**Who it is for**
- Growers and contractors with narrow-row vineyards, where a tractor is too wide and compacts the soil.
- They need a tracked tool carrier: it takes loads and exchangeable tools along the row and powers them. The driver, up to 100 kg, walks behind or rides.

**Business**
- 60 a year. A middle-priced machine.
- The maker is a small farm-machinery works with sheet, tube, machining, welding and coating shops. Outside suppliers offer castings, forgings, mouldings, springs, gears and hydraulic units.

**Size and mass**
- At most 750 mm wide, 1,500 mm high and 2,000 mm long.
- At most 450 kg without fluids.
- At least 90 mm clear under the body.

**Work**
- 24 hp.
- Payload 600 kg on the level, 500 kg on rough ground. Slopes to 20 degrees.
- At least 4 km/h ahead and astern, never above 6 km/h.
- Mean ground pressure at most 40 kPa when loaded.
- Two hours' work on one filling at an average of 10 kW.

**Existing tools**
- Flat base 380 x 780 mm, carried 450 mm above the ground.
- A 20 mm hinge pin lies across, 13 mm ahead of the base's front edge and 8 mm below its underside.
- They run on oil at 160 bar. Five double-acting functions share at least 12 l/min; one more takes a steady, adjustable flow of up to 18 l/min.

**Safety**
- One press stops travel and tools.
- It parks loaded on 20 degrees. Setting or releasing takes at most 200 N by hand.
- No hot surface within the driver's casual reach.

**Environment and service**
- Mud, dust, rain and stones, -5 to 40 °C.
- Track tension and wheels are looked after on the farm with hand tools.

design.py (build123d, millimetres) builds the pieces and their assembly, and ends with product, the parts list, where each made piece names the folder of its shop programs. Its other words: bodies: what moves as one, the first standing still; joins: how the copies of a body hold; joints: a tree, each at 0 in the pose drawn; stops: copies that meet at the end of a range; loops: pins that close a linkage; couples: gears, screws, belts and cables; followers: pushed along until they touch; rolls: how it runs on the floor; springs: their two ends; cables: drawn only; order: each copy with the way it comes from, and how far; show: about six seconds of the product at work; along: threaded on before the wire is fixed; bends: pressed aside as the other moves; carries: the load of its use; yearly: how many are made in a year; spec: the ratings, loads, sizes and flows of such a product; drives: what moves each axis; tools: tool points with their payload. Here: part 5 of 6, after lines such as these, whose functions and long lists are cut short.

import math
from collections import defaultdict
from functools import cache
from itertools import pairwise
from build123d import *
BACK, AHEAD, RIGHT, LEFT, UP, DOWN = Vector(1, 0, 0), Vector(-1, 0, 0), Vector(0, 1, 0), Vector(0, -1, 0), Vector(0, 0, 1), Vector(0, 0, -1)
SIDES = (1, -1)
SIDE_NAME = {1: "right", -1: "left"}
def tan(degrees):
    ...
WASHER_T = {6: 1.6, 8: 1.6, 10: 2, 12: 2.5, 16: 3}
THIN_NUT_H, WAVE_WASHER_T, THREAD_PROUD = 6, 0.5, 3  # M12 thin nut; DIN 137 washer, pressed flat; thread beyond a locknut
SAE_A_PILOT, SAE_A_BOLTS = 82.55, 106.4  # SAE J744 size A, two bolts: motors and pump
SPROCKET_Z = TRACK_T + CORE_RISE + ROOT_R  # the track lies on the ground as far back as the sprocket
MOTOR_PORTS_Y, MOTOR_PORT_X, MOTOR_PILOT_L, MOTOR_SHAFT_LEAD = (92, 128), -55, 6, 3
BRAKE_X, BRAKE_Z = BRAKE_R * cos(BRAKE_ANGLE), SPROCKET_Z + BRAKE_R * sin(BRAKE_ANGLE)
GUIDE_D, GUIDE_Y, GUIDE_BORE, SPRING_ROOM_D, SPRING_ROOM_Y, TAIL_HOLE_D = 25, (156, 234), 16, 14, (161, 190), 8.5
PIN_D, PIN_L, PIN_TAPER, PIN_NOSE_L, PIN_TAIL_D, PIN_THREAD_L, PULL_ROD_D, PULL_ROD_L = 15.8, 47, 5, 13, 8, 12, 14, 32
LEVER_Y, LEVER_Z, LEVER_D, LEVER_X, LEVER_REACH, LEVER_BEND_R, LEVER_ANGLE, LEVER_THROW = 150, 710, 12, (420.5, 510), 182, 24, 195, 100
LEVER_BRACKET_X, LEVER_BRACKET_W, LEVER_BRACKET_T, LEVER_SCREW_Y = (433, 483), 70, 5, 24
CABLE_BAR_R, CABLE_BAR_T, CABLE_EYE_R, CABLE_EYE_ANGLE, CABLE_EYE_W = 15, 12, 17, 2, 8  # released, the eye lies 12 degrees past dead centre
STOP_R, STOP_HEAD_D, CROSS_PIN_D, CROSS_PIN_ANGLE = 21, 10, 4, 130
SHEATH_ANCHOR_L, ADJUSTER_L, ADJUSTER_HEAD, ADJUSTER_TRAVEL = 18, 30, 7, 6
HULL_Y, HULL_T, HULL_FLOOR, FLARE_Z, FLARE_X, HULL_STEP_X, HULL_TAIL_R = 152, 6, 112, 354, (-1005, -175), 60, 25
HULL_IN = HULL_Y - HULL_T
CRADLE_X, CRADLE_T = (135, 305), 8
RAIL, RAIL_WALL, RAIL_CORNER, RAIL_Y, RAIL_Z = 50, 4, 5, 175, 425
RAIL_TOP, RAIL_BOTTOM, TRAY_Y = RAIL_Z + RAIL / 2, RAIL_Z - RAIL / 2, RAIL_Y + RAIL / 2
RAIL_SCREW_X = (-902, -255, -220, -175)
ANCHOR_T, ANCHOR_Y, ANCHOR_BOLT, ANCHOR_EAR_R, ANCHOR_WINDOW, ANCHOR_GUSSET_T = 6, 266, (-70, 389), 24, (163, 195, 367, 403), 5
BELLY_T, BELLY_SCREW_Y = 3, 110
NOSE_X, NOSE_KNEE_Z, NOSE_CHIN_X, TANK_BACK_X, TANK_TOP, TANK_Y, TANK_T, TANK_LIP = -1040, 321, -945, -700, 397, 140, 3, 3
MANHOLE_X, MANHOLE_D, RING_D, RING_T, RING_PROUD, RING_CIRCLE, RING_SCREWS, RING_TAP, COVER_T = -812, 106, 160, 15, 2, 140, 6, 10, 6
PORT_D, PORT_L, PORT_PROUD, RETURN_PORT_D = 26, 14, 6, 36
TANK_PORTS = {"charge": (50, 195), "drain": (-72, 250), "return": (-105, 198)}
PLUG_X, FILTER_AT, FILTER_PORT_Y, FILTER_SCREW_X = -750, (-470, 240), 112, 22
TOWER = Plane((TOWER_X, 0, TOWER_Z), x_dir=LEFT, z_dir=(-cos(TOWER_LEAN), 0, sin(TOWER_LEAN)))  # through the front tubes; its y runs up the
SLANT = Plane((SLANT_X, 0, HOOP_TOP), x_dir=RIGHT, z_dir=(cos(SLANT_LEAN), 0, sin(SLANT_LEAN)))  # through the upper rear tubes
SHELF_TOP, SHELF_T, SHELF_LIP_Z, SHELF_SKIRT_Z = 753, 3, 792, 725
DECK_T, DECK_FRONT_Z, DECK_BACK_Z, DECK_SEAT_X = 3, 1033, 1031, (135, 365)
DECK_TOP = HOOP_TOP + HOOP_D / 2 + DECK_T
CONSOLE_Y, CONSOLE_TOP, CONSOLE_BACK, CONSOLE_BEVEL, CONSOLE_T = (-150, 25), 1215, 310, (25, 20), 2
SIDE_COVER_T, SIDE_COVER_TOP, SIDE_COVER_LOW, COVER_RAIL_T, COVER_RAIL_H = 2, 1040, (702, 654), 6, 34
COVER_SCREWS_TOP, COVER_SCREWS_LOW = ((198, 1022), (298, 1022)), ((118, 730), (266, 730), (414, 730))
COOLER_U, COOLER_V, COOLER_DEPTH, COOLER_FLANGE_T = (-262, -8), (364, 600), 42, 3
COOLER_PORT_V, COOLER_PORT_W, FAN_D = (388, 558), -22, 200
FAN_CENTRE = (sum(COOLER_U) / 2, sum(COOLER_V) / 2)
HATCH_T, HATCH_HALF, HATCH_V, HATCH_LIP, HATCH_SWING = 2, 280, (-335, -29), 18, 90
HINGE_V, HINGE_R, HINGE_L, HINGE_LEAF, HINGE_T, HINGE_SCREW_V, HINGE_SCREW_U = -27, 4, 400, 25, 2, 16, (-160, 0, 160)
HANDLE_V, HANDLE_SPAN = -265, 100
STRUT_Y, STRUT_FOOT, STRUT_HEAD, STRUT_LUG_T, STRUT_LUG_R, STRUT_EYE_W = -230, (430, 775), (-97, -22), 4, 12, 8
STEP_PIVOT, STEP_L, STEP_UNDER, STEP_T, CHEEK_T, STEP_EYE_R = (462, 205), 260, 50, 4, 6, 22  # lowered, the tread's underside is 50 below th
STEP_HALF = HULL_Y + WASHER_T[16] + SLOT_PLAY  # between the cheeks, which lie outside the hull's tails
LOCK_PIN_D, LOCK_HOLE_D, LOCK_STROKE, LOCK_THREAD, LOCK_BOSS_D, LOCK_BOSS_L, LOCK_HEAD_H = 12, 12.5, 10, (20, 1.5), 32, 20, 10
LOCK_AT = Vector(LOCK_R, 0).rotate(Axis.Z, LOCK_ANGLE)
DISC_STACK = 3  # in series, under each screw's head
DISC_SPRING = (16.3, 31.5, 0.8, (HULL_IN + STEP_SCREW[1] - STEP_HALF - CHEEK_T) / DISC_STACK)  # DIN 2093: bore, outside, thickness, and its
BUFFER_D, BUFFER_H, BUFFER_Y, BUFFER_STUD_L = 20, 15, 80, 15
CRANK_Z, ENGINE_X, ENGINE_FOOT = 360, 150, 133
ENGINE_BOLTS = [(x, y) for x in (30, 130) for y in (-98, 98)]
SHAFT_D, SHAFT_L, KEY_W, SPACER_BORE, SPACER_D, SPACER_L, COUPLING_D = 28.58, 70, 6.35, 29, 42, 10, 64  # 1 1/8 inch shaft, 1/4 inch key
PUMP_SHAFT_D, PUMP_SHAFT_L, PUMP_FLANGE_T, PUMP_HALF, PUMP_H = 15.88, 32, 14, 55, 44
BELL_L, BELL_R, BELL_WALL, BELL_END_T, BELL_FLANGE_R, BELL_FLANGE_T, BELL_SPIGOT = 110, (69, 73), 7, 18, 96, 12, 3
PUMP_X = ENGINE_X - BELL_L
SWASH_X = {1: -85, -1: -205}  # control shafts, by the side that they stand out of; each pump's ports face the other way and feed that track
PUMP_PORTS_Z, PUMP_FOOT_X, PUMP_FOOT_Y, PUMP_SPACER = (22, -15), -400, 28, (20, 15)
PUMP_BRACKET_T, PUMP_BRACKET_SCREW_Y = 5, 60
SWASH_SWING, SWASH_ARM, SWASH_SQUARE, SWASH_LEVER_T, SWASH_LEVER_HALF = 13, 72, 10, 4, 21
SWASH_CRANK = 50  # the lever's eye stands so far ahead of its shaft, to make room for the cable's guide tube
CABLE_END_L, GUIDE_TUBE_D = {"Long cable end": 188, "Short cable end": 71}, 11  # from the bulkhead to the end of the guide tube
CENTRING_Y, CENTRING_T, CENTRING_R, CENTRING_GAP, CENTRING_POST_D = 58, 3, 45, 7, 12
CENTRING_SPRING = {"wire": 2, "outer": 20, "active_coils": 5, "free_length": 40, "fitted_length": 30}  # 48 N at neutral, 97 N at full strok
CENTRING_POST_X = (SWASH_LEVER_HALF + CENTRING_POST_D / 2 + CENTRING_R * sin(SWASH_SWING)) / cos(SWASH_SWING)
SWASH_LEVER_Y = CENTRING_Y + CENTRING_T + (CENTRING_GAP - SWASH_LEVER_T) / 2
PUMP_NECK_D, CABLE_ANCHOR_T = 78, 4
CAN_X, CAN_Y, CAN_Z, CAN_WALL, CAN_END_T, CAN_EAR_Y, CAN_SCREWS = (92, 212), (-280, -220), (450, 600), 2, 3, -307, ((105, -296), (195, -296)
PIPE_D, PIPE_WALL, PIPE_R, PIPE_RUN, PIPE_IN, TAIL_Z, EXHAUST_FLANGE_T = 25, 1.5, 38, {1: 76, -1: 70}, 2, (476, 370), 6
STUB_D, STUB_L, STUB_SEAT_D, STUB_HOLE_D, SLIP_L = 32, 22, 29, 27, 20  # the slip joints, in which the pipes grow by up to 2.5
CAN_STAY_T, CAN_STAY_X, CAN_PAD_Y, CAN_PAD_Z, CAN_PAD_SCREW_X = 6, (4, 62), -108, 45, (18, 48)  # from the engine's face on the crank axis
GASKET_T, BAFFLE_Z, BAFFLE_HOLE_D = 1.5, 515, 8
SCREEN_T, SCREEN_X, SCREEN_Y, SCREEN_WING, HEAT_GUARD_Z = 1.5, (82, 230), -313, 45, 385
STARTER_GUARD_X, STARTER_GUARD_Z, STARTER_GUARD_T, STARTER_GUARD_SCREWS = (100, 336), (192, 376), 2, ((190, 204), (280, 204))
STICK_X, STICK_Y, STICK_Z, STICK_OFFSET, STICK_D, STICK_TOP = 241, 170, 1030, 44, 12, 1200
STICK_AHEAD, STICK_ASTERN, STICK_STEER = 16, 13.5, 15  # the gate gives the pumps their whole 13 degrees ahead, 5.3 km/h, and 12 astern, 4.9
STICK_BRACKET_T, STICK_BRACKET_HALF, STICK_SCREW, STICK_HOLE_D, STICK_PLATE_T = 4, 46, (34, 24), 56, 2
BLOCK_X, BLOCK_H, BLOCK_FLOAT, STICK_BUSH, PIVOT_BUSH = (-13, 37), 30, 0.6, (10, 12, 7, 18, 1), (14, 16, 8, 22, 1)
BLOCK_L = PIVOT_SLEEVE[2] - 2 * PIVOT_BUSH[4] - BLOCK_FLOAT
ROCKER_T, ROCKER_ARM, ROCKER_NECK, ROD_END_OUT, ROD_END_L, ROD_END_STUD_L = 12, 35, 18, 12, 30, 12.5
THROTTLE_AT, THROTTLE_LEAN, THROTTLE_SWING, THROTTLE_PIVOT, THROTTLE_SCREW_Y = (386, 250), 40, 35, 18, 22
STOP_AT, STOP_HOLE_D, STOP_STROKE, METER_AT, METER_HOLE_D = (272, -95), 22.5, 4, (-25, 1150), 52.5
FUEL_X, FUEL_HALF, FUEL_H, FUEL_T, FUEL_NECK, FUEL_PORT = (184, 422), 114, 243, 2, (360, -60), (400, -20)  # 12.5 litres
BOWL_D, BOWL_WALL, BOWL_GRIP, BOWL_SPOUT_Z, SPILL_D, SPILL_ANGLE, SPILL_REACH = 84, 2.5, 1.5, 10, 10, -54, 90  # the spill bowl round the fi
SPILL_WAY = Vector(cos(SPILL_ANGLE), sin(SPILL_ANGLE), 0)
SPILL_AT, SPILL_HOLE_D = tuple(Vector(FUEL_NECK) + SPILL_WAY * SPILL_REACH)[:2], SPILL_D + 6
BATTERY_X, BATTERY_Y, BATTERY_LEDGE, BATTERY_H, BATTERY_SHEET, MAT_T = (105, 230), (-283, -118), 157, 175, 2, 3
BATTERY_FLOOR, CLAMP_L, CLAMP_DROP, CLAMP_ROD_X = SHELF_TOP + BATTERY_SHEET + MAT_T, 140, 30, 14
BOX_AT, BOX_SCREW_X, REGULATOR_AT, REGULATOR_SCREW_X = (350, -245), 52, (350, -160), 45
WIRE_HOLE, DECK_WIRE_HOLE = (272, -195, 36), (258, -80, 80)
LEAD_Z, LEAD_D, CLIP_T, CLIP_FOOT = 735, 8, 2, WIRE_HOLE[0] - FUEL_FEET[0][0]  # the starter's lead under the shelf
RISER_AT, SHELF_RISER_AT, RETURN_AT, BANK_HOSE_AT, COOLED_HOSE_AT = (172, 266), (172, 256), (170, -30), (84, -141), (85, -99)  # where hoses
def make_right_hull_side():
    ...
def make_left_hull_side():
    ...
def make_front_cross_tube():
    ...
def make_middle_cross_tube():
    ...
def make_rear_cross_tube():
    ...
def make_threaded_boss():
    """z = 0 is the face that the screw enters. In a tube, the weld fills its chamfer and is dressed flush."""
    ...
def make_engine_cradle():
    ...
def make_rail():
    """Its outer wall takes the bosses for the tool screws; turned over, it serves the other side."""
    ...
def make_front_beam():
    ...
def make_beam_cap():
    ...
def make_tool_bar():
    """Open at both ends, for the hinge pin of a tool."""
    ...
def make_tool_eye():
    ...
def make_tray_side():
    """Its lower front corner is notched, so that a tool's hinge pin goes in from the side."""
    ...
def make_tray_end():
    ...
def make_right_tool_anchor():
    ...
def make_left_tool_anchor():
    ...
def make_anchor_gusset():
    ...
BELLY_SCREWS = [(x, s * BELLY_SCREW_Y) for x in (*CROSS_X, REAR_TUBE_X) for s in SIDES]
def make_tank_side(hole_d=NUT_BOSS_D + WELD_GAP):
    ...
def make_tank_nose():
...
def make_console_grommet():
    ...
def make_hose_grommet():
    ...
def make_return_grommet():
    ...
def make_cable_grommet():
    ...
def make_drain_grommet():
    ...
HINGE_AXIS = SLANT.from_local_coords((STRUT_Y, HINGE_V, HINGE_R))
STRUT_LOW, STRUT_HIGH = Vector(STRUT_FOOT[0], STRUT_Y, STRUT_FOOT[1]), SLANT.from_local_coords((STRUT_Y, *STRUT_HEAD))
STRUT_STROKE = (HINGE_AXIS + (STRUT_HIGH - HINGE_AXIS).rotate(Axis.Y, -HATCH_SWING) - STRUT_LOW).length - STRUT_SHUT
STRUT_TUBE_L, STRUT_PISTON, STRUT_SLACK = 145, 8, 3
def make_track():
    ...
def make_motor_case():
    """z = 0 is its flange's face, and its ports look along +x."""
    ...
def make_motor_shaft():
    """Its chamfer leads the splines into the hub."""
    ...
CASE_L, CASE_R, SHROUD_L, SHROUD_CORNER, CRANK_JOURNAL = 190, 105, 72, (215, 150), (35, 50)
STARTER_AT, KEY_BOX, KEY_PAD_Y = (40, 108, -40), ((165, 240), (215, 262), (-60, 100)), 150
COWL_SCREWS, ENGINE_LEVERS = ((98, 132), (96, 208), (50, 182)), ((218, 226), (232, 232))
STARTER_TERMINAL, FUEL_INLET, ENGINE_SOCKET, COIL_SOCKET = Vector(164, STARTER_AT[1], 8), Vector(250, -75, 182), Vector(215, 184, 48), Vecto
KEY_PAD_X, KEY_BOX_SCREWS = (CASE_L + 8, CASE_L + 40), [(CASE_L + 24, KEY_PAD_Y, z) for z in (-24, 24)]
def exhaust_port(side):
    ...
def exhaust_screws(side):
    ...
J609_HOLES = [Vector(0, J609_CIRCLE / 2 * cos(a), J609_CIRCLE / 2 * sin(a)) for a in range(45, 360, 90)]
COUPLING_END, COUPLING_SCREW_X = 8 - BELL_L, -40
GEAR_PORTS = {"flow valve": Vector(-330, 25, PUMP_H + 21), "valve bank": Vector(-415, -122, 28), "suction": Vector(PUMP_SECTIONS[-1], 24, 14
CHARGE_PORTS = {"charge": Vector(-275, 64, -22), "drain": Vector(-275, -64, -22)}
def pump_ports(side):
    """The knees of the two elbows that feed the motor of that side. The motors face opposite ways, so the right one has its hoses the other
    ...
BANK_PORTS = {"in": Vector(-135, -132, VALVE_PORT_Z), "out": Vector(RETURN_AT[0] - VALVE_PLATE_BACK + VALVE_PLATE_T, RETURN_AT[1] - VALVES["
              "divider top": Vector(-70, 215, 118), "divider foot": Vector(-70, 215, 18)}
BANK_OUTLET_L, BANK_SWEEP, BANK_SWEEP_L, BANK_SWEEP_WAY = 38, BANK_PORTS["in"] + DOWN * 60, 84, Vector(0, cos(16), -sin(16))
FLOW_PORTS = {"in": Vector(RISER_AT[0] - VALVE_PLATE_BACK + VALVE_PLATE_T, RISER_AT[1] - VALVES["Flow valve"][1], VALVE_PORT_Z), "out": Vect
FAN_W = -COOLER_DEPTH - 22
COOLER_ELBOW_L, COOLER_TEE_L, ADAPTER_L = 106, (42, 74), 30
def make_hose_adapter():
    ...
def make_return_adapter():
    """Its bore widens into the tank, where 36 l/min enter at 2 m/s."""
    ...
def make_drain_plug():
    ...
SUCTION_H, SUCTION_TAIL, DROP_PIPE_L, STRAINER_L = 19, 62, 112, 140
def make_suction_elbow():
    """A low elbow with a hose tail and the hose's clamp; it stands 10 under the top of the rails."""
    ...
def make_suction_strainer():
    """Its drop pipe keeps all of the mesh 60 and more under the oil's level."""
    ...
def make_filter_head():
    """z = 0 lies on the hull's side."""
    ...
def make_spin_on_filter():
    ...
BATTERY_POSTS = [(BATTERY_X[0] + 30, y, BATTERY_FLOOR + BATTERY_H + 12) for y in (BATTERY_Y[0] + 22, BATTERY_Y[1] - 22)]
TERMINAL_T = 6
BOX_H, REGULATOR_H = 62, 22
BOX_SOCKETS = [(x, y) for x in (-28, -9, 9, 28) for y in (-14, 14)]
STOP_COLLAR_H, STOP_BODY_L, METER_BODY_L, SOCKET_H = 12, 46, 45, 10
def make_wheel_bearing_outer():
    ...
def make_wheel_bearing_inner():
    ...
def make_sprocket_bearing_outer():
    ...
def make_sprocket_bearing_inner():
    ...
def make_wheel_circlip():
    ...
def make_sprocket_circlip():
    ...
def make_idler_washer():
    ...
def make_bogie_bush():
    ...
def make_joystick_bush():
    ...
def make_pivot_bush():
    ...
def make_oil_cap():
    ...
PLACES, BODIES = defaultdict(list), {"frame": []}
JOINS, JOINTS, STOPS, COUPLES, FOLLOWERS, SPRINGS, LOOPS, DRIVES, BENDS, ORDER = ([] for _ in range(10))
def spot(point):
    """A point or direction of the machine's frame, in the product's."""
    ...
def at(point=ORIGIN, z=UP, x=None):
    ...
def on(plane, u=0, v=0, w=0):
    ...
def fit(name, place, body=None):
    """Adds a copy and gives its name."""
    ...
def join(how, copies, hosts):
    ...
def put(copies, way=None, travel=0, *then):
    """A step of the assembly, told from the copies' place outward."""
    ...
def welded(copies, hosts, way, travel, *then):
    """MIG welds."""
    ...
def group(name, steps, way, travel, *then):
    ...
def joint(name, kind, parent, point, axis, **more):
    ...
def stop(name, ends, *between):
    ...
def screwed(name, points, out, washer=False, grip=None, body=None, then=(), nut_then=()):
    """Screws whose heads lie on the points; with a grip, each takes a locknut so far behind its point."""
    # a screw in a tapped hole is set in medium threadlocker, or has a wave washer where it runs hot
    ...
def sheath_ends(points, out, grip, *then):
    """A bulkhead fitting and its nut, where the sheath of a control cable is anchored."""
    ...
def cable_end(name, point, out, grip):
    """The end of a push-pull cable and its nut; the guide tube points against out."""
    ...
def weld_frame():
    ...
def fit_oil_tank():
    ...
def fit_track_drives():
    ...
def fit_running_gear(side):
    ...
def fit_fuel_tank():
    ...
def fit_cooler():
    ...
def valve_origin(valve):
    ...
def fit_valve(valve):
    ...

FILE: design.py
def fit_joystick():
    pitch, roll, pivot, half = "joystick travel", "joystick steer", Vector(STICK_X, STICK_Y, STICK_Z), BLOCK_L / 2
    centre = pivot + BACK * STICK_OFFSET
    cross, rocker, lever = fit("Joystick pivot", at(pivot), pitch), fit("Joystick rocker", at(centre, BACK), roll), fit("Joystick lever", at(centre + UP * ROCKER_NECK), roll)
    arm, steps = put(rocker) + welded(lever, rocker, UP, 20), put(cross)
    for s in SIDES:
        bushes = fit("Joystick bush", at(centre + BACK * s * ROCKER_T / 2, BACK * s), roll), fit("Pivot bush", at(pivot + RIGHT * s * half, RIGHT * s), pitch)
        join("press", bushes[0], rocker), join("press", bushes[1], cross)
        arm, steps = arm + put(bushes[0], BACK * s, 10), steps + put(bushes[1], RIGHT * s, 10)
    arm += put([fit("Rod end", at(centre + Vector(ROCKER_T / 2, s * ROCKER_ARM, 0), BACK, DOWN), roll) for s in SIDES], BACK, 14)
    steps += group("joystick lever", arm, BACK, 20) + put(fit("Shim pack", at(centre + BACK * (ROCKER_T / 2 + STICK_BUSH[4] + STICK_FLOAT), BACK), pitch), BACK, 10)
    steps += put(fit("Shoulder screw", at(pivot + BACK * BLOCK_X[1], BACK), pitch), BACK, 35)
    bracket = fit("Joystick bracket", at(pivot))
    steps += put(fit("Pivot sleeve", at(pivot, RIGHT)), RIGHT, 90)
    steps += put(bracket, UP, 200) + put(fit("Pivot bolt", at(pivot + RIGHT * STICK_BRACKET_HALF, RIGHT)), RIGHT, 111) + put(fit("Locknut M10", at(pivot + LEFT * STICK_BRACKET_HALF, LEFT)), LEFT, 20)
    steps = group("joystick", steps, DOWN, 185, BACK * 280)
    plate, bellows = fit("Joystick plate", at((centre.X, STICK_Y, DECK_TOP))), fit("Bellows", at((centre.X, STICK_Y, DECK_TOP)))
    join("snap", bellows, plate)
    BENDS.append([bellows, lever])
    steps += put(plate, UP, 140)
    for row, then in ((STICK_SCREWS[:2], [DOWN * 150, BACK * 300]), (STICK_SCREWS[2:], [AHEAD * 60, DOWN * 80, AHEAD * 300])):
        steps += screwed("Button screw M6x20", [(x, y, DECK_TOP + STICK_PLATE_T) for x, y in row], UP, grip=STICK_PLATE_T + DECK_T + STICK_BRACKET_T, nut_then=then)
    steps += put(bellows, UP, 140)
    for x, y in STICK_CABLES:  # each in line with its ball joint
        end, lock = cable_end("Long cable end", (x, y, SHELF_TOP - SHELF_T), DOWN, SHELF_T)
        steps += put(end, DOWN, 240, BACK * 200) + put(lock, UP, 190, BACK * 200)
    # let go, it is brought back to neutral through its cables by the pumps' centring springs
    joint(pitch, "hinge", "frame", pivot, LEFT, range=[-STICK_ASTERN, STICK_AHEAD], holds_by="hand")
    joint(roll, "hinge", pitch, centre, BACK, range=[-STICK_STEER, STICK_STEER], holds_by="hand")
    stop(pitch, (-STICK_ASTERN, STICK_AHEAD), lever, bracket), stop(roll, (-STICK_STEER, STICK_STEER), lever, bracket)
    return steps + put(fit("Joystick knob", at((centre.X, STICK_Y, STICK_TOP - KNOB_THREAD_L)), roll), UP, 20)


def fit_brake_lever():
    """Built on the bench, and hung under the shelf once the engine is in."""
    name, axis = "brake lever", Vector(0, LEVER_Y, LEVER_Z)
    bracket, lever, bar = fit("Brake bracket", at(axis)), fit("Brake lever", at(axis), name), fit("Cable bar", at(axis + BACK * CABLE_BAR_X, BACK), name)
    steps = put(bracket) + sheath_ends(BRAKE_SHEATHS, DOWN, LEVER_BRACKET_T)
    steps += screwed("Cap screw M6x16", [axis + Vector(LEVER_BRACKET_X[0], 0, -STOP_R)], AHEAD, grip=LEVER_BRACKET_T)
    collar = fit("Shaft collar", at(axis + BACK * (LEVER_BRACKET_X[0] + LEVER_BRACKET_T + 0.1), BACK), name)
    cross_pin = fit("Spring pin", at(axis + BACK * CABLE_BAR_X, CROSS_PIN_WAY), name)
    join("clamp", collar, lever), join("press", cross_pin, bar)
    steps += put(collar, RIGHT, 60) + put(lever, BACK, 70) + put(bar, AHEAD, 18) + put(cross_pin, CROSS_PIN_WAY, 2 * CABLE_BAR_R + 2)
    eyes = put(fit("Shoulder screw", at(CABLE_EYE, AHEAD), name))
    for k in (1, 0):
        eyes += put(fit("Cable eye", at(CABLE_EYE + AHEAD * (k * CABLE_EYE_W + 0.1), AHEAD, DOWN), name), BACK, 32)
    eyes += put(fit("Washer M8", at(CABLE_EYE, BACK), name), BACK, 15)
    steps += group("cable eyes", eyes, AHEAD, 14)
    steps += put(fit("Brake knob", at(axis + LEVER_PATH[-1] - LEVER_WAY * KNOB_THREAD_L, LEVER_WAY), name), LEVER_WAY, 18)
    # The handle lies behind the shut hatch's lower edge, in the driver's sight and reach: he pushes it down to release the brake, and turns it up to set it.
    # Parked with 1,000 kg on 20 degrees, each pin bears 2.1 kN and takes 480 N to draw. The lined sheaths turn through 185 and 220 degrees, and at a friction of 0.1
    # the wires pull 1,370 N on an arm of 16.5 against the knob's 185: 140 N with the lever's own friction. A touch of the stick takes the load off the pins.
    # The pins' springs hold it on either stop: set, with 1.3 N m against a weight of 0.2; released, past dead centre, with 0.5 N m.
    joint(name, "hinge", "frame", axis + BACK * LEVER_BRACKET_X[0], BACK, range=[0, LEVER_THROW])
    stop(name, (0, LEVER_THROW), bar, "Cap screw M6x16-1")
    steps = group(name, steps, DOWN, 30, BACK * 130)
    return steps + screwed("Bolt M8x20", [(x, y, SHELF_TOP) for x, y in LEVER_SCREWS], UP, grip=SHELF_T + LEVER_BRACKET_T, nut_then=[DOWN * 120])

def fit_controls():
    foot = Vector(*THROTTLE_AT, DECK_TOP)
    pivot = foot + UP * THROTTLE_PIVOT
    case, lever = fit("Throttle case", at(foot)), fit("Throttle lever", at(pivot) * Rot(0, THROTTLE_LEAN, 0), "throttle")
    joint("throttle", "hinge", "frame", pivot, LEFT, range=[0, THROTTLE_SWING], holds_by=[lever, case])
    stop("throttle", (0, THROTTLE_SWING), lever, case)
    steps = put([case, lever], UP, 20) + screwed("Button screw M6x16", [(x, y, DECK_TOP + 3) for x, y in THROTTLE_SCREWS], UP, grip=3 + DECK_T, nut_then=[DOWN * 80, BACK * 200])
    panel = Vector(*STOP_AT, CONSOLE_TOP)
    switch, button = fit("Stop switch", at(panel)), fit("Stop button", at(panel), "stop button")
    joint("stop button", "slide", "frame", panel, DOWN, range=[0, STOP_STROKE], holds_by=[button, switch])
    stop("stop button", (0, STOP_STROKE), button, switch)
    face = Vector(CONSOLE_BACK + CONSOLE_T, *METER_AT)
    steps += put([switch, button], UP, 60) + put(fit("Switch ring", at(panel + DOWN * CONSOLE_T, DOWN)), DOWN, 60, BACK * 70)
    cover = put(fit("Console face", at((CONSOLE_BACK, 0, 0), BACK))) + put(fit("Hour meter", at(face, BACK)), BACK, 60) + put(fit("Meter ring", at(face + AHEAD * CONSOLE_T, AHEAD)), AHEAD, 60)
    return steps + group("console face", cover, BACK, 60) + screwed("Button screw M8x12", [(face.X, y, z) for y, z in CONSOLE_SCREWS], BACK)


def fit_grommets():
    steps = []
    for sheet, under, holes in (("Shelf-1", SHELF_TOP - SHELF_T, [("Wire", WIRE_HOLE[:2]), ("Hose", SHELF_RISER_AT), ("Hose", BANK_HOSE_AT), ("Return", COOLED_HOSE_AT), ("Cable", THROTTLE_AT), ("Drain", SPILL_AT)]),
                                ("Deck-1", DECK_TOP - DECK_T, [("Hose", RISER_AT), ("Hose", RETURN_AT), ("Console", DECK_WIRE_HOLE[:2])])):
        grommets = [fit(f"{kind} grommet", at((*p, under))) for kind, p in holes]
        join("snap", grommets, sheet)
        steps += put(grommets, DOWN, 100, BACK * 450)
    return steps


def fit_electrics():
    y, ledge = sum(BATTERY_Y) / 2, BATTERY_FLOOR + BATTERY_LEDGE
    mat = fit("Battery mat", at((sum(BATTERY_X) / 2, y, SHELF_TOP + BATTERY_SHEET)))
    join("glue", mat, "Battery tray-1")
    steps = put(mat, UP, 25) + put(fit("Battery", at()), UP, 20, LEFT * 210)
    steps += put([fit("Clamp sleeve", at((*p, SHELF_TOP))) for p in CLAMP_RODS], LEFT, 140)
    for x, way in zip(BATTERY_X, (BACK, AHEAD)):
        steps += put(fit("Battery clamp", at((x, y, ledge), UP, way)), UP, 25)
    under = SHELF_TOP - SHELF_T
    steps += screwed("Bolt M6x150", [(x, y, under) for x, y in CLAMP_RODS], DOWN, grip=ledge - CLAMP_DROP + BATTERY_SHEET - under)
    terminals = [fit(name, at(post)) for name, post in zip(("Minus terminal", "Plus terminal"), BATTERY_POSTS)]
    join("clamp", terminals, "Battery-1")
    steps += put(terminals, UP, 15)
    steps += put([fit("Junction box", at((*BOX_AT, SHELF_TOP))), fit("Regulator", at((*REGULATOR_AT, SHELF_TOP)))], UP, 20)
    return steps + screwed("Button screw M6x16", [(x, y, SHELF_TOP + 3) for x, y in BOX_SCREWS + REGULATOR_SCREWS], UP, grip=3 + SHELF_T, then=[UP * 80], nut_then=[DOWN * 100])


ENGINE_AT, PUMP_AT = Vector(ENGINE_X, 0, CRANK_Z), Vector(PUMP_X, 0, CRANK_Z)


def fit_pump_lever(side):
    name, out, axis = f"{SIDE_NAME[side]} pump lever", RIGHT * side, PUMP_AT + BACK * SWASH_X[side]
    window, inner = axis + DOWN * CENTRING_R, CENTRING_Y + CENTRING_T
    posts = [window + BACK * way * CENTRING_POST_X for way in SIDES]
    lever = fit("Pump lever", at(axis + out * (SWASH_LEVER_Y + SWASH_LEVER_T / 2), LEFT), name)
    seats = [window + out * (inner + CENTRING_GAP / 2) + BACK * way * CENTRING_SPRING["fitted_length"] / 2 for way in (-1, 1)]
    spring, stops = fit("Centring spring", at(seats[0], BACK)), [fit("Centring post", at(p + out * inner, out)) for p in posts]
    steps = put(fit("Centring plate", at(window + out * CENTRING_Y, out)), out, 20) + put(lever, out, 20) + put([spring, *stops], out, 20)
    steps += put(fit("Centring plate", at(window + out * (inner + CENTRING_GAP), out)), out, 20) + screwed("Cap screw M6x25", [p + out * (inner + CENTRING_GAP + CENTRING_T) for p in posts], out, washer=True)
    face = axis + out * (SWASH_LEVER_Y + SWASH_LEVER_T)
    steps += put(fit("Washer M8", at(face, out), name), out, 15) + put(fit("Locknut M8", at(face + out * WASHER_T[8], out), name), out, 15)
    eye = face + Vector(-SWASH_CRANK, 0, -SWASH_ARM)
    steps += put(fit("Rod end", at(eye, out), name), out, 14) + put(fit("Locknut M6", at(eye - out * SWASH_LEVER_T, -out), name), -out, 10, DOWN * 100)
    joint(name, "hinge", "frame", face, RIGHT, range=[-SWASH_SWING, SWASH_SWING])
    stop(name, [-SWASH_SWING], lever, stops[0]), stop(name, [SWASH_SWING], lever, stops[1])
    SPRINGS.append({"copy": spring, "from": ["frame", spot(seats[0])], "to": [name, spot(seats[1])], "window": True})
    # Ahead the stick pulls 17.1 of cable and astern it pushes 14.5; the cranked lever and the swivelling guide tube turn these into 13 and 12 degrees.
    COUPLES.append({"follows": name, "drive": "joystick travel", "ratio": -SWASH_SWING / STICK_AHEAD, "cable": True})
    return steps


def fit_header(side):
    """Screwed to the engine on the bench."""
    port, name = ENGINE_AT + exhaust_port(side), SIDE_NAME[side]
    pipe, seats = fit(f"{name.capitalize()} exhaust pipe", at()), [ENGINE_AT + p + AHEAD * (GASKET_T + EXHAUST_FLANGE_T) for p in exhaust_screws(side)]
    header = put(pipe) + welded(fit("Exhaust flange", at(port + AHEAD * GASKET_T, AHEAD, UP)), pipe, BACK, 10)
    steps = put(fit("Exhaust gasket", at(port, AHEAD, UP)), AHEAD, 5) + group(f"{name} header", header, AHEAD, 5, UP * 150)
    return steps + put([fit("Wave washer M8", at(p, AHEAD)) for p in seats], AHEAD, 5) + screwed("Cap screw M8x20", [p + AHEAD * WAVE_WASHER_T for p in seats], AHEAD)


def fit_power_unit():
    crank, flange = "crankshaft", PUMP_AT + AHEAD * PUMP_FLANGE_T
    engine = [fit(name, at(ENGINE_AT)) for name in ("Engine block", "Fan shroud", "Lifting eye", "Air cleaner")]
    engine += [fit("Engine oil filter", at(ENGINE_AT + Vector(128, -118, -56), LEFT)), fit("Crankshaft", at(ENGINE_AT), crank)]
    steps = put(engine) + put(fit("Shaft spacer", at(ENGINE_AT, AHEAD), crank), AHEAD, 80) + put(fit("Shaft key", at(ENGINE_AT), crank), UP, 10) + put(fit("Coupling", at(ENGINE_AT), crank), AHEAD, 70)
    steps += put(fit("Set screw M8x10", at(ENGINE_AT + Vector(COUPLING_SCREW_X, 0, -SHAFT_D / 2 - 10), DOWN), crank), DOWN, 15) + put(fit("Bell housing", at(ENGINE_AT, AHEAD, UP)), AHEAD, 115)
    steps += put([fit("Engine screw", at(ENGINE_AT + p + AHEAD * BELL_FLANGE_T, AHEAD)) for p in J609_HOLES], AHEAD, 30)
    pump = [fit("Pump case", at(PUMP_AT)), fit("Pump shaft", at(PUMP_AT), crank)]
    pump += [fit("Swash shaft", at(PUMP_AT + Vector(SWASH_X[s], s * SWASH_LEVER_Y, 0), RIGHT * s), f"{SIDE_NAME[s]} pump lever") for s in SIDES]
    steps += put(pump, AHEAD, 40) + screwed("Cap screw M10x30", [flange + UP * SAE_A_BOLTS / 2], AHEAD)
    steps += put(fit("Cable anchor", at(flange + AHEAD * CABLE_ANCHOR_T, BACK)), DOWN, 60) + screwed("Cap screw M10x35", [flange + Vector(-CABLE_ANCHOR_T, 0, -SAE_A_BOLTS / 2)], AHEAD)
    steps += fit_pump_lever(1) + fit_pump_lever(-1)
    for s, name in zip(SIDES, ("Short cable end", "Long cable end")):
        end, lock = cable_end(name, flange + Vector(0, s * PUMP_CABLE_Y, -SWASH_ARM), BACK, CABLE_ANCHOR_T)
        steps += group(f"{SIDE_NAME[s]} pump cable end", put(end) + put(lock, AHEAD, CABLE_END_L[name]), DOWN, 40)
    steps = group("power unit", steps + fit_header(1) + fit_header(-1), BACK, 950)
    steps += screwed("Bolt M10x50", [ENGINE_AT + Vector(x, y, -ENGINE_FOOT - CRADLE_T) for x, y in ENGINE_BOLTS], DOWN, washer=True)
    feet = [Vector(PUMP_X + PUMP_FOOT_X, s * PUMP_FOOT_Y, PUMP_SEAT_Z) for s in SIDES]
    steps += put(fit("Pump bracket", at(PUMP_BRACKET_AT)), DOWN, 200) + put([fit("Pump spacer", at(p)) for p in feet], AHEAD, 40, DOWN * 220)
    steps += screwed("Bolt M10x35", [p + DOWN * PUMP_BRACKET_T for p in feet], DOWN, washer=True)
    steps += screwed("Bolt M8x20", [PUMP_BRACKET_AT + Vector(-PUMP_BRACKET_T, s * PUMP_BRACKET_SCREW_Y, 0) for s in SIDES], AHEAD, washer=True)
    joint(crank, "hinge", "frame", ENGINE_AT, BACK)
    DRIVES.append({"joint": crank, "by": [engine[0], engine[-1]], "rated": 44, "peak": 48, "speed": 21600})  # 16.5 kW at 3,600 rpm
    return steps


def fit_exhaust():
    can, ends = fit("Silencer", at()), [fit("Silencer end", at((0, 0, z))) for z in (CAN_Z[0] - CAN_END_T, CAN_Z[1])]
    steps = put(can) + welded(fit("Silencer baffle", at((*CAN_MIDDLE, BAFFLE_Z))), can, DOWN, 80) + welded(fit("Tail pipe", at()), can, BACK, 40)
    for side, p in zip(SIDES, CAN_INLETS):
        stub, sleeve = fit("Silencer stub", at(p, RIGHT)), fit("Exhaust sleeve", at(p, RIGHT))
        join("press", sleeve, stub), join("weld", stub, can)
        steps += group(f"{SIDE_NAME[side]} slip joint", put(stub) + put(sleeve, LEFT, SLIP_L + 2), RIGHT, 10)
    for end, out, z in zip(ends, (DOWN, UP), CAN_Z):
        steps += welded(end, can, out, 10) + welded([fit("Nut M6", at((x, y, z), -out)) for x, y in CAN_SCREWS], end, LEFT, 30)
    steps += welded(fit("Silencer stay", at(ENGINE_AT)), ends[0], DOWN, 10)
    seats = [ENGINE_AT + p + LEFT * CAN_STAY_T for p in CAN_PAD_SCREWS]
    steps = group("exhaust", steps, LEFT, 240) + put([fit("Wave washer M8", at(p, LEFT)) for p in seats], LEFT, 5) + screwed("Bolt M8x20", [p + LEFT * WAVE_WASHER_T for p in seats], LEFT)
    steps += put(fit("Silencer grille", at()), LEFT, 100) + put(fit("Heat guard", at()), LEFT, 40)
    for out, z in ((UP, CAN_Z[1] + CAN_END_T + SCREEN_T), (DOWN, CAN_Z[0] - CAN_END_T - SCREEN_T)):
        seats = [Vector(x, y, z) for x, y in CAN_SCREWS]
        steps += put([fit("Wave washer M6", at(p, out)) for p in seats], out, 5) + screwed("Bolt M6x12", [p + out * WAVE_WASHER_T for p in seats], out)
    return steps


def fit_starter_guard():
    return put(fit("Starter guard", at()), RIGHT, 230) + screwed("Button screw M6x10", [(x, HULL_Y + STARTER_GUARD_T, z) for x, z in STARTER_GUARD_SCREWS], RIGHT)


def fit_key_box():
    steps = put([fit("Key box", at(ENGINE_AT)), fit("Key panel", at(ENGINE_AT)), *[fit("Engine lever", at(ENGINE_AT + Vector(*p, KEY_BOX[2][1]))) for p in ENGINE_LEVERS]], RIGHT, 120)
    return steps + screwed("Button screw M6x10", [ENGINE_AT + Vector(p) + RIGHT * 3 for p in KEY_BOX_SCREWS], RIGHT, then=[RIGHT * 25, BACK * 200])


def fit_hatch():
    out, name = SLANT.z_dir, "hatch"
    door, eye = fit("Hatch", on(SLANT), name), RIGHT * (STRUT_EYE_W / 2 + STRUT_LUG_T)
    steps = put(door) + welded(fit("Hatch lug", at(STRUT_HIGH + RIGHT * (STRUT_EYE_W + STRUT_LUG_T) / 2, LEFT, SLANT.y_dir), name), door, -out, 10)
    steps += put(fit("Handle", on(SLANT, 0, HANDLE_V), name), out, 10) + screwed("Button screw M6x10", [SLANT.from_local_coords((way * HANDLE_SPAN / 2, HANDLE_V, -HATCH_T)) for way in SIDES], -out, body=name)
    steps += put([fit("Hinge fixed leaf", on(SLANT, 0, HINGE_V, HINGE_R)), fit("Hinge moving leaf", on(SLANT, 0, HINGE_V, HINGE_R), name)], out, 10)
    steps += screwed("Button screw M6x16", [SLANT.from_local_coords((u, HINGE_V - HINGE_SCREW_V, HINGE_T)) for u in HINGE_SCREW_U], out, grip=HINGE_T + HATCH_T, body=name)
    steps = group(name, steps, out, 40) + screwed("Button screw M6x16", [SLANT.from_local_coords((u, HINGE_V + HINGE_SCREW_V, HINGE_T)) for u in HINGE_SCREW_U], out, grip=HINGE_T + DECK_T,
                                                  nut_then=[DOWN * 22, RIGHT * 520])
    along = (STRUT_HIGH - STRUT_LOW).normalized()
    place = at(STRUT_HIGH, -along, RIGHT.cross(along))  # rod down, so that its seal stays in the oil
    tube, piston = fit("Strut tube", place, "strut tube"), fit("Strut rod", place, "strut")
    steps += put([tube, piston], LEFT, 20, AHEAD * 15, LEFT * 120)
    for point, body, rise in ((STRUT_LOW, None, 100), (STRUT_HIGH, name, -20)):
        steps += screwed("Bolt M6x20", [point + eye], RIGHT, grip=STRUT_LUG_T + STRUT_EYE_W + 0.3, body=body, then=[UP * rise, AHEAD * 60, LEFT * 160])
    # the strut lies past dead centre when shut and holds it so with 2.9 N m; open, it lifts with 15 N m against a weight of 4.5
    joint(name, "hinge", "frame", HINGE_AXIS, LEFT, range=[0, HATCH_SWING], holds_by=[piston, tube])
    joint("strut", "hinge", "frame", STRUT_LOW, RIGHT)
    joint("strut tube", "slide", "strut", STRUT_HIGH - along * STRUT_TUBE_L, along, range=[-STRUT_SLACK, STRUT_STROKE])
    LOOPS.append({"between": ["strut tube", name], "at": spot(STRUT_HIGH), "axis": spot(RIGHT)})
    stop(name, [0], door, "Shelf-1"), stop(name, [HATCH_SWING], piston, tube)
    return steps


def fit_step():
    pivot, name, lock = Vector(STEP_PIVOT[0], 0, STEP_PIVOT[1]), "step", "step lock"
    step, skid = fit("Step", at(pivot), name), fit("Step skid", at(pivot + Vector(SKID_AXIS[0], -STEP_HALF, SKID_AXIS[1]), RIGHT), name)
    cheeks = [fit("Step cheek", at(pivot + RIGHT * s * (STEP_HALF + CHEEK_T / 2), LEFT), name) for s in SIDES]
    seat = pivot + Vector(LOCK_AT.X, STEP_HALF + LOCK_BOSS_L, LOCK_AT.Y)
    steps = put(step) + welded(skid, step, BACK, 20)
    for s, cheek in zip(SIDES, cheeks):
        steps += welded(cheek, [step, skid], RIGHT * s, 20)
    steps += welded(fit("Lock boss", at(seat, RIGHT), name), cheeks[0], RIGHT, 20)
    buffers, nuts = [fit("Buffer", at(pivot + p), name) for p in BUFFERS], [fit("Locknut M6", at(pivot + p + UP * STEP_T), name) for p in BUFFERS]
    steps = group(name, steps + put(buffers, DOWN, BUFFER_STUD_L + 1) + put(nuts, UP, BUFFER_STUD_L), UP, 10, BACK * 150)
    for s in SIDES:
        out = RIGHT * s
        steps += put(fit("Nylon washer M16", at(pivot + out * HULL_Y, out)), UP, 130)
        for k in range(DISC_STACK):
            flipped = k % 2
            steps += put(fit("Disc spring", at(pivot + out * (STEP_HALF + CHEEK_T + (k + flipped) * DISC_SPRING[3]), -out if flipped else out)), out, 10)
        steps += put(fit("Step screw", at(pivot + out * HULL_IN, out)), out, 39, BACK * 60)
        steps += put(fit("Washer M12", at(pivot + out * HULL_IN, -out)), -out, 20) + put(fit("Locknut M12", at(pivot + out * (HULL_IN - WASHER_T[12]), -out)), -out, 20)
    body, pin = fit("Plunger body", at(seat, RIGHT), name), fit("Plunger pin", at(seat, RIGHT), lock)
    # The plunger snaps into the hull's tail at both ends of the swing, and the disc springs take up the side play. Stowed, the tread stands 96 clear of the engine's air intake.
    # Lowered, nothing touches the ground: the skid is as high as the belly. With the tray empty and 100 kg on the step the nose stays down to 6 degrees uphill;
    # beyond that the machine settles 9 degrees onto the skid, where it stands firm on any slope that it can climb. A tool of 200 kg keeps the nose down on 20 degrees.
    # Laden across a hollow the skid bears 3.5 kN, which is 900 N m on the step and 13 kN on the plunger's pin: 115 MPa of shear, and 180 on its hole.
    joint(name, "hinge", "frame", pivot, RIGHT, range=[0, 90], after={lock: LOCK_STROKE}, holds_by=[pin, "Right hull side-1"])
    joint(lock, "slide", name, seat, RIGHT, range=[0, LOCK_STROKE], holds_by=[pin, body])  # its own spring shoots it
    stop(name, [0], cheeks[0], "Right hoop-1"), stop(name, [90], buffers[0], "Right hoop-1"), stop(lock, (0, LOCK_STROKE), pin, body)
    return steps + put([body, pin], RIGHT, LOCK_BOSS_L + LOCK_STROKE + 1, AHEAD * 40)


def fit_covers():
    steps = put(fit("Belly cover", at((0, 0, HULL_FLOOR))), DOWN, 20) + screwed("Bolt M8x16", [(x, y, HULL_FLOOR - BELLY_T) for x, y in BELLY_SCREWS], DOWN, washer=True)
    for s in SIDES:
        out = RIGHT * s
        steps += put(fit("Side cover", at((0, s * (SIDE_COVER_Y + SIDE_COVER_T / 2), 0), LEFT)), out, 20)
        steps += screwed("Button screw M6x10", [(x, s * (SIDE_COVER_Y + SIDE_COVER_T), z) for x, z in COVER_SCREWS_TOP + COVER_SCREWS_LOW], out)
        steps += screwed("Button screw M8x12", [(x, s * TRAY_Y, RAIL_Z) for x in RAIL_SCREW_X], out)
        steps += screwed("Bolt M12x30", [(ANCHOR_BOLT[0], s * (ANCHOR_Y - ANCHOR_T), ANCHOR_BOLT[1])], -out, grip=ANCHOR_T)
    return steps


ORDER += weld_frame() + fit_oil_tank() + fit_track_drives() + fit_running_gear(1) + fit_running_gear(-1) + fit_grommets() + fit_joystick() + fit_electrics() + fit_cooler() + fit_controls() + fit_fuel_tank()
ORDER += fit_valve("Valve bank") + fit_valve("Flow valve") + fit_power_unit() + fit_brake_lever() + fit_exhaust() + fit_starter_guard() + fit_key_box() + fit_hatch() + fit_step() + fit_covers()


# ---------------------------------------------------------------- hoses, control cables and wires

def run(d, radius, *points, finish="black rubber", first="frame", last="frame"):
    """A hose or cable along straight runs, bent to the radius at each corner; its ends are fast to the bodies first and last."""
    points = [Vector(p) for p in points]
    ways = [(b - a).normalized() for a, b in pairwise(points)]
    through = [[first, spot(points[0]), spot(ways[0])]]
    for corner, (before, after) in zip(points[1:], pairwise(ways)):
        leg = max(radius * tan(before.get_angle(after) / 2), d)
        through += [["frame", spot(corner - before * leg), spot(before)], ["frame", spot(corner + after * leg), spot(after)]]
    return {"d": d, "finish": finish, "through": [*through, [last, spot(points[-1]), spot(ways[-1])]]}


UNION_L, RISE_X, GUARD_TOP_Z, OVER_PUMP_Z, MOTOR_LOOP_X, BRAKE_BEND_R = 30, 55, 600, 425, -262, 65
BANK_AT, FLOW_AT = valve_origin("Valve bank"), valve_origin("Flow valve")
TANK_UNIONS = {name: Vector(TANK_BACK_X + PORT_PROUD + ADAPTER_L, y, z) for name, (y, z) in TANK_PORTS.items()}
TEE_UNIONS = [TOWER.from_local_coords((COOLER_U[1] + reach, COOLER_PORT_V[0] + UNION_L, COOLER_PORT_W)) for reach in COOLER_TEE_L]


def motor_hoses(side):
    hoses = []
    for knee in pump_ports(side):
        start = PUMP_AT + knee + AHEAD * UNION_L
        hoses.append(run(19, 65, start, (MOTOR_LOOP_X, start.Y, start.Z), (MOTOR_LOOP_X, start.Y, SPROCKET_Z), (MOTOR_PORT_X - 16, start.Y, SPROCKET_Z)))
    return hoses


def tool_hoses():
    top, left = (PUMP_AT + GEAR_PORTS[name] + BACK * UNION_L for name in ("flow valve", "valve bank"))
    flow_in, bank_in = FLOW_AT + FLOW_PORTS["in"] + DOWN * UNION_L, BANK_AT + BANK_SWEEP + BANK_SWEEP_WAY * BANK_SWEEP_L
    flow_out, bank_out = FLOW_AT + FLOW_PORTS["out"], BANK_AT + BANK_PORTS["out"] + DOWN * BANK_OUTLET_L
    high, low = (BANK_AT + BANK_PORTS[name] for name in ("divider top", "divider foot"))
    cooled, tank = TOWER.from_local_coords((COOLER_U[1] + COOLER_ELBOW_L, COOLER_PORT_V[1] - 70, COOLER_PORT_W)), TANK_UNIONS["return"]
    y = COOLED_HOSE_AT[1]
    return [run(15, 50, top, top + BACK * 60, (-80, 108, top.Z), (RISE_X, 108, top.Z), (RISE_X, 108, GUARD_TOP_Z + 20), (*SHELF_RISER_AT, 680), (*SHELF_RISER_AT, 800), (*RISER_AT, 1000), flow_in),
            run(15, 50, left, (RISE_X, left.Y, left.Z), (RISE_X, left.Y, GUARD_TOP_Z), (*BANK_HOSE_AT, 700), (*BANK_HOSE_AT, 780), (RISE_X + 16, left.Y - 8, 870), bank_in + BANK_SWEEP_WAY * 48, bank_in),
            run(15, 47, high, high + RIGHT * 52, low + RIGHT * 52, low),
            run(15, 60, flow_out, (flow_out.X, TEE_UNIONS[0].Y, flow_out.Z), (RISE_X, TEE_UNIONS[0].Y, 960), TEE_UNIONS[0] + TOWER.y_dir * 42, TEE_UNIONS[0]),
            run(15, 50, bank_out, bank_out + DOWN * 40, TEE_UNIONS[1] + TOWER.y_dir * 55, TEE_UNIONS[1]),
            run(19, 60, cooled, (*COOLED_HOSE_AT, 700), (RISE_X, y, GUARD_TOP_Z), (RISE_X, y, OVER_PUMP_Z), (-430, y, OVER_PUMP_Z), tank + BACK * 70, tank)]


def supply_hoses():
    suction, inlet = Vector(MANHOLE_X + SUCTION_TAIL, 0, TANK_TOP + RING_PROUD + COVER_T + SUCTION_H), PUMP_AT + GEAR_PORTS["suction"] + AHEAD * 20
    charge, drain = (PUMP_AT + knee + AHEAD * UNION_L for knee in CHARGE_PORTS.values())
    dirty, clean = (Vector(FILTER_AT[0] + way * 56, FILTER_PORT_Y, FILTER_AT[1]) for way in (-1, 1))
    return [run(28, 120, suction, suction + BACK * 90, inlet + AHEAD * 90, inlet), run(19, 60, TANK_UNIONS["charge"], TANK_UNIONS["charge"] + BACK * 35, dirty + AHEAD * 35, dirty),
            run(19, 60, clean, clean + BACK * 40, charge + AHEAD * 40, charge), run(13, 60, drain, drain + AHEAD * 230, TANK_UNIONS["drain"] + BACK * 60, TANK_UNIONS["drain"])]


def fuel_hoses():
    """The petrol runs behind the engine, 170 and more from the exhaust, and the spill bowl drains to the ground on the side away from the silencer. The last is the engine's breather."""
    tap, inlet = Vector(FUEL_PORT[0], FUEL_PORT[1] - 26, SHELF_TOP - 26), ENGINE_AT + FUEL_INLET
    spout, breather = Vector(*FUEL_NECK, FUEL_TOP + BOWL_SPOUT_Z) + SPILL_WAY * (BOWL_D / 2 - 1), ENGINE_AT + Vector(CASE_L + 40, -145, 0)
    return [run(10, 29, tap, (inlet.X, inlet.Y, tap.Z), inlet), run(SPILL_D, 30, spout, (*SPILL_AT, spout.Z), (*SPILL_AT, 705), (448, 136, 590), (448, 136, 330), (390, 136, 150)),
            run(10, 30, breather, breather + LEFT * 32, breather + Vector(16, -36, -170))]


def travel_cable(side, top, crossing_z):
    """To the pump lever on that side; its length is set where its rods are screwed into the ball joints. Each rod runs straight from its guide tube to its joint."""
    y, low, guide = side * PUMP_CABLE_Y, CRANK_Z - SWASH_ARM, SHELF_TOP + CABLE_END_L["Long cable end"] - 20
    joint_end, eye = Vector(*top, STICK_Z - ROD_END_L), Vector(PUMP_X + SWASH_X[side] - SWASH_CRANK + ROD_END_L, y, low)
    cable = run(8, 60, joint_end + DOWN * 5, (*top, guide), (*top, crossing_z), *[(175, 122, crossing_z)] * (side < 0), (RISE_X + 3, y, crossing_z), (RISE_X + 3, y, 470), (95, y, 380), (95, y, low),
                eye + BACK * 40, eye, first="joystick travel", last=f"{SIDE_NAME[side]} pump lever")
    cable["through"].insert(0, ["joystick steer", spot(joint_end), spot(DOWN)])
    return cable

def brake_cable(side, knee, crossing):
    """A 2.5 mm wire in a PTFE-lined sheath: down behind the engine, forward under its cradle, and between the motors to the pin on that side."""
    k = SIDES[::-1].index(side)
    eye, sheath = CABLE_EYE + AHEAD * CABLE_EYE_W * (k + 0.5), BRAKE_SHEATHS[k]
    return run(6, BRAKE_BEND_R, eye, sheath + UP * (SHEATH_ANCHOR_L + 10), sheath + DOWN * 20, knee, crossing, (BRAKE_X, side * 20, BRAKE_Z), (BRAKE_X, side * (GUIDE_Y[0] - PULL_ROD_L), BRAKE_Z),
               first="brake lever", last=f"{SIDE_NAME[side]} brake pin")


def wires():
    (minus, plus), (x, y, _) = (Vector(post) + UP * TERMINAL_T for post in BATTERY_POSTS), WIRE_HOLE
    earth, feed, sensor, fan, meter, button, loom, charge = (Vector(BOX_AT[0] + u, BOX_AT[1] + v, SHELF_TOP + BOX_H + SOCKET_H) for u, v in BOX_SOCKETS)
    starter, stud, plug = ENGINE_AT + STARTER_TERMINAL, ENGINE_AT + Vector(150, -114, 15), Vector(REGULATOR_AT[0] - 26, REGULATOR_AT[1], SHELF_TOP + REGULATOR_H + 12)
    fan_motor, probe = TOWER.from_local_coords((*FAN_CENTRE, FAN_W - 32)), TOWER.from_local_coords((COOLER_U[1] - 18, COOLER_V[0] + 18, -COOLER_DEPTH - 20))
    dial, key_top, key_foot = Vector(CONSOLE_BACK + CONSOLE_T - METER_BODY_L - SOCKET_H, *METER_AT), ENGINE_AT + Vector(202, 238, KEY_BOX[2][1]), ENGINE_AT + Vector(180, 238, KEY_BOX[2][0])
    coil_socket, engine_socket = ENGINE_AT + COIL_SOCKET, ENGINE_AT + ENGINE_SOCKET

    def above(point, z):
        return point.X, point.Y, z

    return [run(LEAD_D, 25, plus, above(plus, 985), (x, y + 8, 985), (x, y + 8, LEAD_Z), (x, 116, LEAD_Z), above(starter, 680), starter, finish="red rubber"),
            run(LEAD_D, 25, minus, above(minus, 980), (x, y - 8, 980), (x, y - 8, 690), (346, -224, 625), (346, -224, stud.Z), (stud.X, -170, stud.Z), stud),
            run(5, 18, plus, plus + Vector(0, -12, 24), (240, -215, 965), above(feed, 950), feed, finish="red rubber"),
            run(5, 18, minus, minus + Vector(8, -8, 20), above(earth, 955), earth),
            run(6, 20, fan, above(fan, 1020), (240, -120, 1020), (200, fan_motor.Y, 1020), (200, fan_motor.Y, fan_motor.Z), fan_motor),
            run(5, 20, sensor, above(sensor, 1030), (225, -120, 1030), (172, 10, 1030), (172, probe.Y, probe.Z), probe),
            run(6, 20, button, above(button, 1040), (*STOP_AT, 1040), (*STOP_AT, CONSOLE_TOP - STOP_BODY_L - SOCKET_H)),
            run(5, 16, meter, above(meter, 1050), (238, -66, 1050), (238, -66, 1110), dial + AHEAD * 35, dial),
            run(6, 20, charge, above(charge, 860), above(plug + LEFT * 8, 860), plug + LEFT * 8),
            run(5, 18, plug + RIGHT * 8, above(plug + RIGHT * 8, 830), (x - 10, plug.Y + 8, 830), (x - 10, y, 830), (x - 10, y, 700), above(coil_socket, 660), coil_socket),
            run(7, 22, loom, above(loom, 885), (loom.X + 16, y, 885), (x + 10, y, 885), (x + 10, y, 703), (key_top.X, -100, 703), above(key_top, 703), key_top),
            run(7, 22, key_foot, above(key_foot, 255), (key_foot.X - 10, starter.Y, 255), (key_foot.X - 10, starter.Y, CRANK_Z + STARTER_AT[2] - 36)),
            run(7, 22, (engine_socket.X, KEY_BOX[1][0], engine_socket.Z), engine_socket)]


HOSES = motor_hoses(1) + motor_hoses(-1) + tool_hoses() + supply_hoses() + fuel_hoses()
# The rocker's right end works the lever on the left, whose pump feeds the right track: stick to the right slows that track.
CONTROL_CABLES = [travel_cable(-1, STICK_CABLES[0], 678), travel_cable(1, STICK_CABLES[1], 666),
                  brake_cable(1, (428, 104, 178), (-45, -22, 230)), brake_cable(-1, (425, 116, 188), (-58, 16, 209)),
                  run(6, 40, (*THROTTLE_AT, DECK_TOP), (*THROTTLE_AT, 640), (330, 150, 600), (330, 110, 545), ENGINE_AT + Vector(174, 45, 185))]
WIRES = wires()


def copies(name, piece):
    return [place * piece for place in PLACES[name]]


if __name__ == "__main__":
    assembly = Compound(children=[
        *copies("Front cross tube", make_front_cross_tube()),  # Front cross tube
        *copies("Middle cross tube", make_middle_cross_tube()),  # Middle cross tube
        *copies("Threaded boss", make_threaded_boss()),  # Threaded boss
        *copies("Track frame", make_track_frame()),  # Track frame
        *copies("Frame end", make_frame_end()),  # Frame end
        *copies("Slide plate", make_slide_plate()),  # Slide plate
        *copies("Right motor plate", make_right_motor_plate()),  # Right motor plate
        *copies("Left motor plate", make_left_motor_plate()),  # Left motor plate
        *copies("Bearing boss", make_bearing_boss()),  # Bearing boss
        *copies("Brake guide", make_brake_guide()),  # Brake guide
        *copies("Fork sleeve", make_fork_sleeve()),  # Fork sleeve
        *copies("Sleeve gusset", make_sleeve_gusset()),  # Sleeve gusset
        *copies("Frame gusset", make_frame_gusset()),  # Frame gusset
        *copies("Thrust plate", make_thrust_plate()),  # Thrust plate
        *copies("Right hull side", make_right_hull_side()),  # Right hull side
        *copies("Left hull side", make_left_hull_side()),  # Left hull side
        *copies("Rear cross tube", make_rear_cross_tube()),  # Rear cross tube
        *copies("Motor rib", make_motor_rib()),  # Motor rib
        *copies("Engine cradle", make_engine_cradle()),  # Engine cradle
        *copies("Front beam", make_front_beam()),  # Front beam
        *copies("Anchor gusset", make_anchor_gusset()),  # Anchor gusset
        *copies("Right tool anchor", make_right_tool_anchor()),  # Right tool anchor
        *copies("Tool eye", make_tool_eye()),  # Tool eye
        *copies("Brake cable stay", make_brake_cable_stay()),  # Brake cable stay
        *copies("Rail", make_rail()),  # Rail
        *copies("Left tool anchor", make_left_tool_anchor()),  # Left tool anchor
        *copies("Beam cap", make_beam_cap()),  # Beam cap
        *copies("Tray side", make_tray_side()),  # Tray side
        *copies("Tool bar", make_tool_bar()),  # Tool bar
        *copies("Tray end", make_tray_end()),  # Tray end
        *copies("Right hoop", make_right_hoop()),  # Right hoop
        *copies("Left hoop", make_left_hoop()),  # Left hoop
        *copies("Upper cover rail", make_upper_cover_rail()),  # Upper cover rail
        *copies("Lower cover rail", make_lower_cover_rail()),  # Lower cover rail
        *copies("Front panel", make_front_panel()),  # Front panel
        *copies("Shelf", make_shelf()),  # Shelf
        *copies("Deck", make_deck()),  # Deck
        *copies("Valve plate", make_valve_plate()),  # Valve plate
        *copies("Console", make_console()),  # Console
        *copies("Hand rest", make_hand_rest()),  # Hand rest
        *copies("Battery tray", make_battery_tray()),  # Battery tray
        *copies("Shelf lug", make_shelf_lug()),  # Shelf lug
        *copies("Handrail", make_handrail()),  # Handrail
        *copies("Console face", make_console_face()),  # Console face
        *copies("Rest post", make_rest_post()),  # Rest post
        *copies("Tank nose", make_tank_nose()),  # Tank nose
        *copies("Tank lid", make_tank_lid()),  # Tank lid
        *copies("Tank side", make_tank_side()),  # Tank side
        *copies("Tank ring", make_tank_ring()),  # Tank ring
        *copies("Filler neck", make_filler_neck()),  # Filler neck
        *copies("Tank port", make_tank_port()),  # Tank port
        *copies("Return port", make_return_port()),  # Return port
        *copies("Tank baffle", make_tank_baffle()),  # Tank baffle
        *copies("Tank shim", make_tank_shim()),  # Tank shim
        *copies("Washer M8", standard("ISO7089 M8")),  # Washer M8
        *copies("Bolt M8x20", standard("ISO4017 M8x20")),  # Bolt M8x20
        *copies("O-ring", make_o_ring()),  # O-ring
        *copies("Tank flange", make_tank_flange()),  # Tank flange
        *copies("Suction elbow", make_suction_elbow()),  # Suction elbow
        *copies("Suction strainer", make_suction_strainer()),  # Suction strainer
        *copies("Washer M6", standard("ISO7089 M6")),  # Washer M6
        *copies("Bolt M6x16", standard("ISO4017 M6x16")),  # Bolt M6x16
        *copies("Hose adapter", make_hose_adapter()),  # Hose adapter
        *copies("Return adapter", make_return_adapter()),  # Return adapter
        *copies("Drain plug", make_drain_plug()),  # Drain plug
        *copies("Oil cap", make_oil_cap()),  # Oil cap
        *copies("Filter head", make_filter_head()),  # Filter head
        *copies("Spin on filter", make_spin_on_filter()),  # Spin on filter
        *copies("Brake spring", make_brake_spring()),  # Brake spring
        *copies("Brake pin", make_brake_pin()),  # Brake pin
        *copies("Brake pull rod", make_brake_pull_rod()),  # Brake pull rod
        *copies("Cable adjuster", make_cable_adjuster()),  # Cable adjuster
        *copies("Thin nut M12", standard("ISO4035 M12")),  # Thin nut M12
        *copies("Sprocket bearing outer", make_sprocket_bearing_outer()),  # Sprocket bearing outer
        *copies("Sprocket bearing inner", make_sprocket_bearing_inner()),  # Sprocket bearing inner
        *copies("Sprocket circlip", make_sprocket_circlip()),  # Sprocket circlip
        *copies("Motor case", make_motor_case()),  # Motor case
        *copies("Motor shaft", make_motor_shaft()),  # Motor shaft
        *copies("Sprocket", make_sprocket()),  # Sprocket
        *copies("Sprocket hub", make_sprocket_hub()),  # Sprocket hub
        *copies("Cap screw M12x30", standard("ISO4762 M12x30")),  # Cap screw M12x30
        *copies("Locknut M12", standard("ISO7040 M12")),  # Locknut M12
        *copies("End washer", make_end_washer()),  # End washer
        *copies("Locking strip", make_locking_strip()),  # Locking strip
        *copies("Bolt M8x30", standard("ISO4017 M8x30")),  # Bolt M8x30
        *copies("Roller hub", make_roller_hub()),  # Roller hub
        *copies("Roller axle", make_roller_axle()),  # Roller axle
        *copies("Roller flange", make_roller_flange()),  # Roller flange
        *copies("Wheel bearing outer", make_wheel_bearing_outer()),  # Wheel bearing outer
        *copies("Wheel bearing inner", make_wheel_bearing_inner()),  # Wheel bearing inner
        *copies("Wheel circlip", make_wheel_circlip()),  # Wheel circlip
        *copies("Lip seal", make_lip_seal()),  # Lip seal
        *copies("Cover disc", make_cover_disc()),  # Cover disc
        *copies("Washer M12", standard("ISO7089 M12")),  # Washer M12
        *copies("Bogie tube", make_bogie_tube()),  # Bogie tube
        *copies("Bogie plate", make_bogie_plate()),  # Bogie plate
        *copies("Bogie bush", make_bogie_bush()),  # Bogie bush
        *copies("Bogie pin", make_bogie_pin()),  # Bogie pin
        *copies("Bogie roller hub", make_bogie_roller_hub()),  # Bogie roller hub
        *copies("Bogie roller axle", make_bogie_roller_axle()),  # Bogie roller axle
        *copies("Bogie roller flange", make_bogie_roller_flange()),  # Bogie roller flange
        *copies("Fork stem", make_fork_stem()),  # Fork stem
        *copies("Fork arm", make_fork_arm()),  # Fork arm
        *copies("Idler", make_idler()),  # Idler
        *copies("Idler axle", make_idler_axle()),  # Idler axle
        *copies("Washer M16", make_idler_washer()),  # Washer M16
        *copies("Locknut M16", standard("ISO7040 M16")),  # Locknut M16
        *copies("Bolt M12x120", standard("ISO4017 M12x120")),  # Bolt M12x120
        *copies("Nut M12", standard("ISO4032 M12")),  # Nut M12
        *copies("Track", make_track()),  # Track
        *copies("Wire grommet", make_wire_grommet()),  # Wire grommet
        *copies("Hose grommet", make_hose_grommet()),  # Hose grommet
        *copies("Return grommet", make_return_grommet()),  # Return grommet
        *copies("Cable grommet", make_cable_grommet()),  # Cable grommet
        *copies("Drain grommet", make_drain_grommet()),  # Drain grommet
        *copies("Console grommet", make_console_grommet()),  # Console grommet
        *copies("Joystick pivot", make_joystick_pivot()),  # Joystick pivot
        *copies("Joystick rocker", make_joystick_rocker()),  # Joystick rocker
        *copies("Joystick lever", make_joystick_lever()),  # Joystick lever
        *copies("Joystick bush", make_joystick_bush()),  # Joystick bush
        *copies("Pivot bush", make_pivot_bush()),  # Pivot bush
        *copies("Pivot sleeve", make_pivot_sleeve()),  # Pivot sleeve
        *copies("Rod end", make_rod_end()),  # Rod end
        *copies("Shim pack", make_shim_pack()),  # Shim pack
        *copies("Washer M10", standard("ISO7089 M10")),  # Washer M10
        *copies("Shoulder screw", make_shoulder_screw()),  # Shoulder screw
        *copies("Joystick bracket", make_joystick_bracket()),  # Joystick bracket
        *copies("Pivot bolt", make_pivot_bolt()),  # Pivot bolt
        *copies("Locknut M10", standard("ISO7040 M10")),  # Locknut M10
        *copies("Joystick plate", make_joystick_plate()),  # Joystick plate
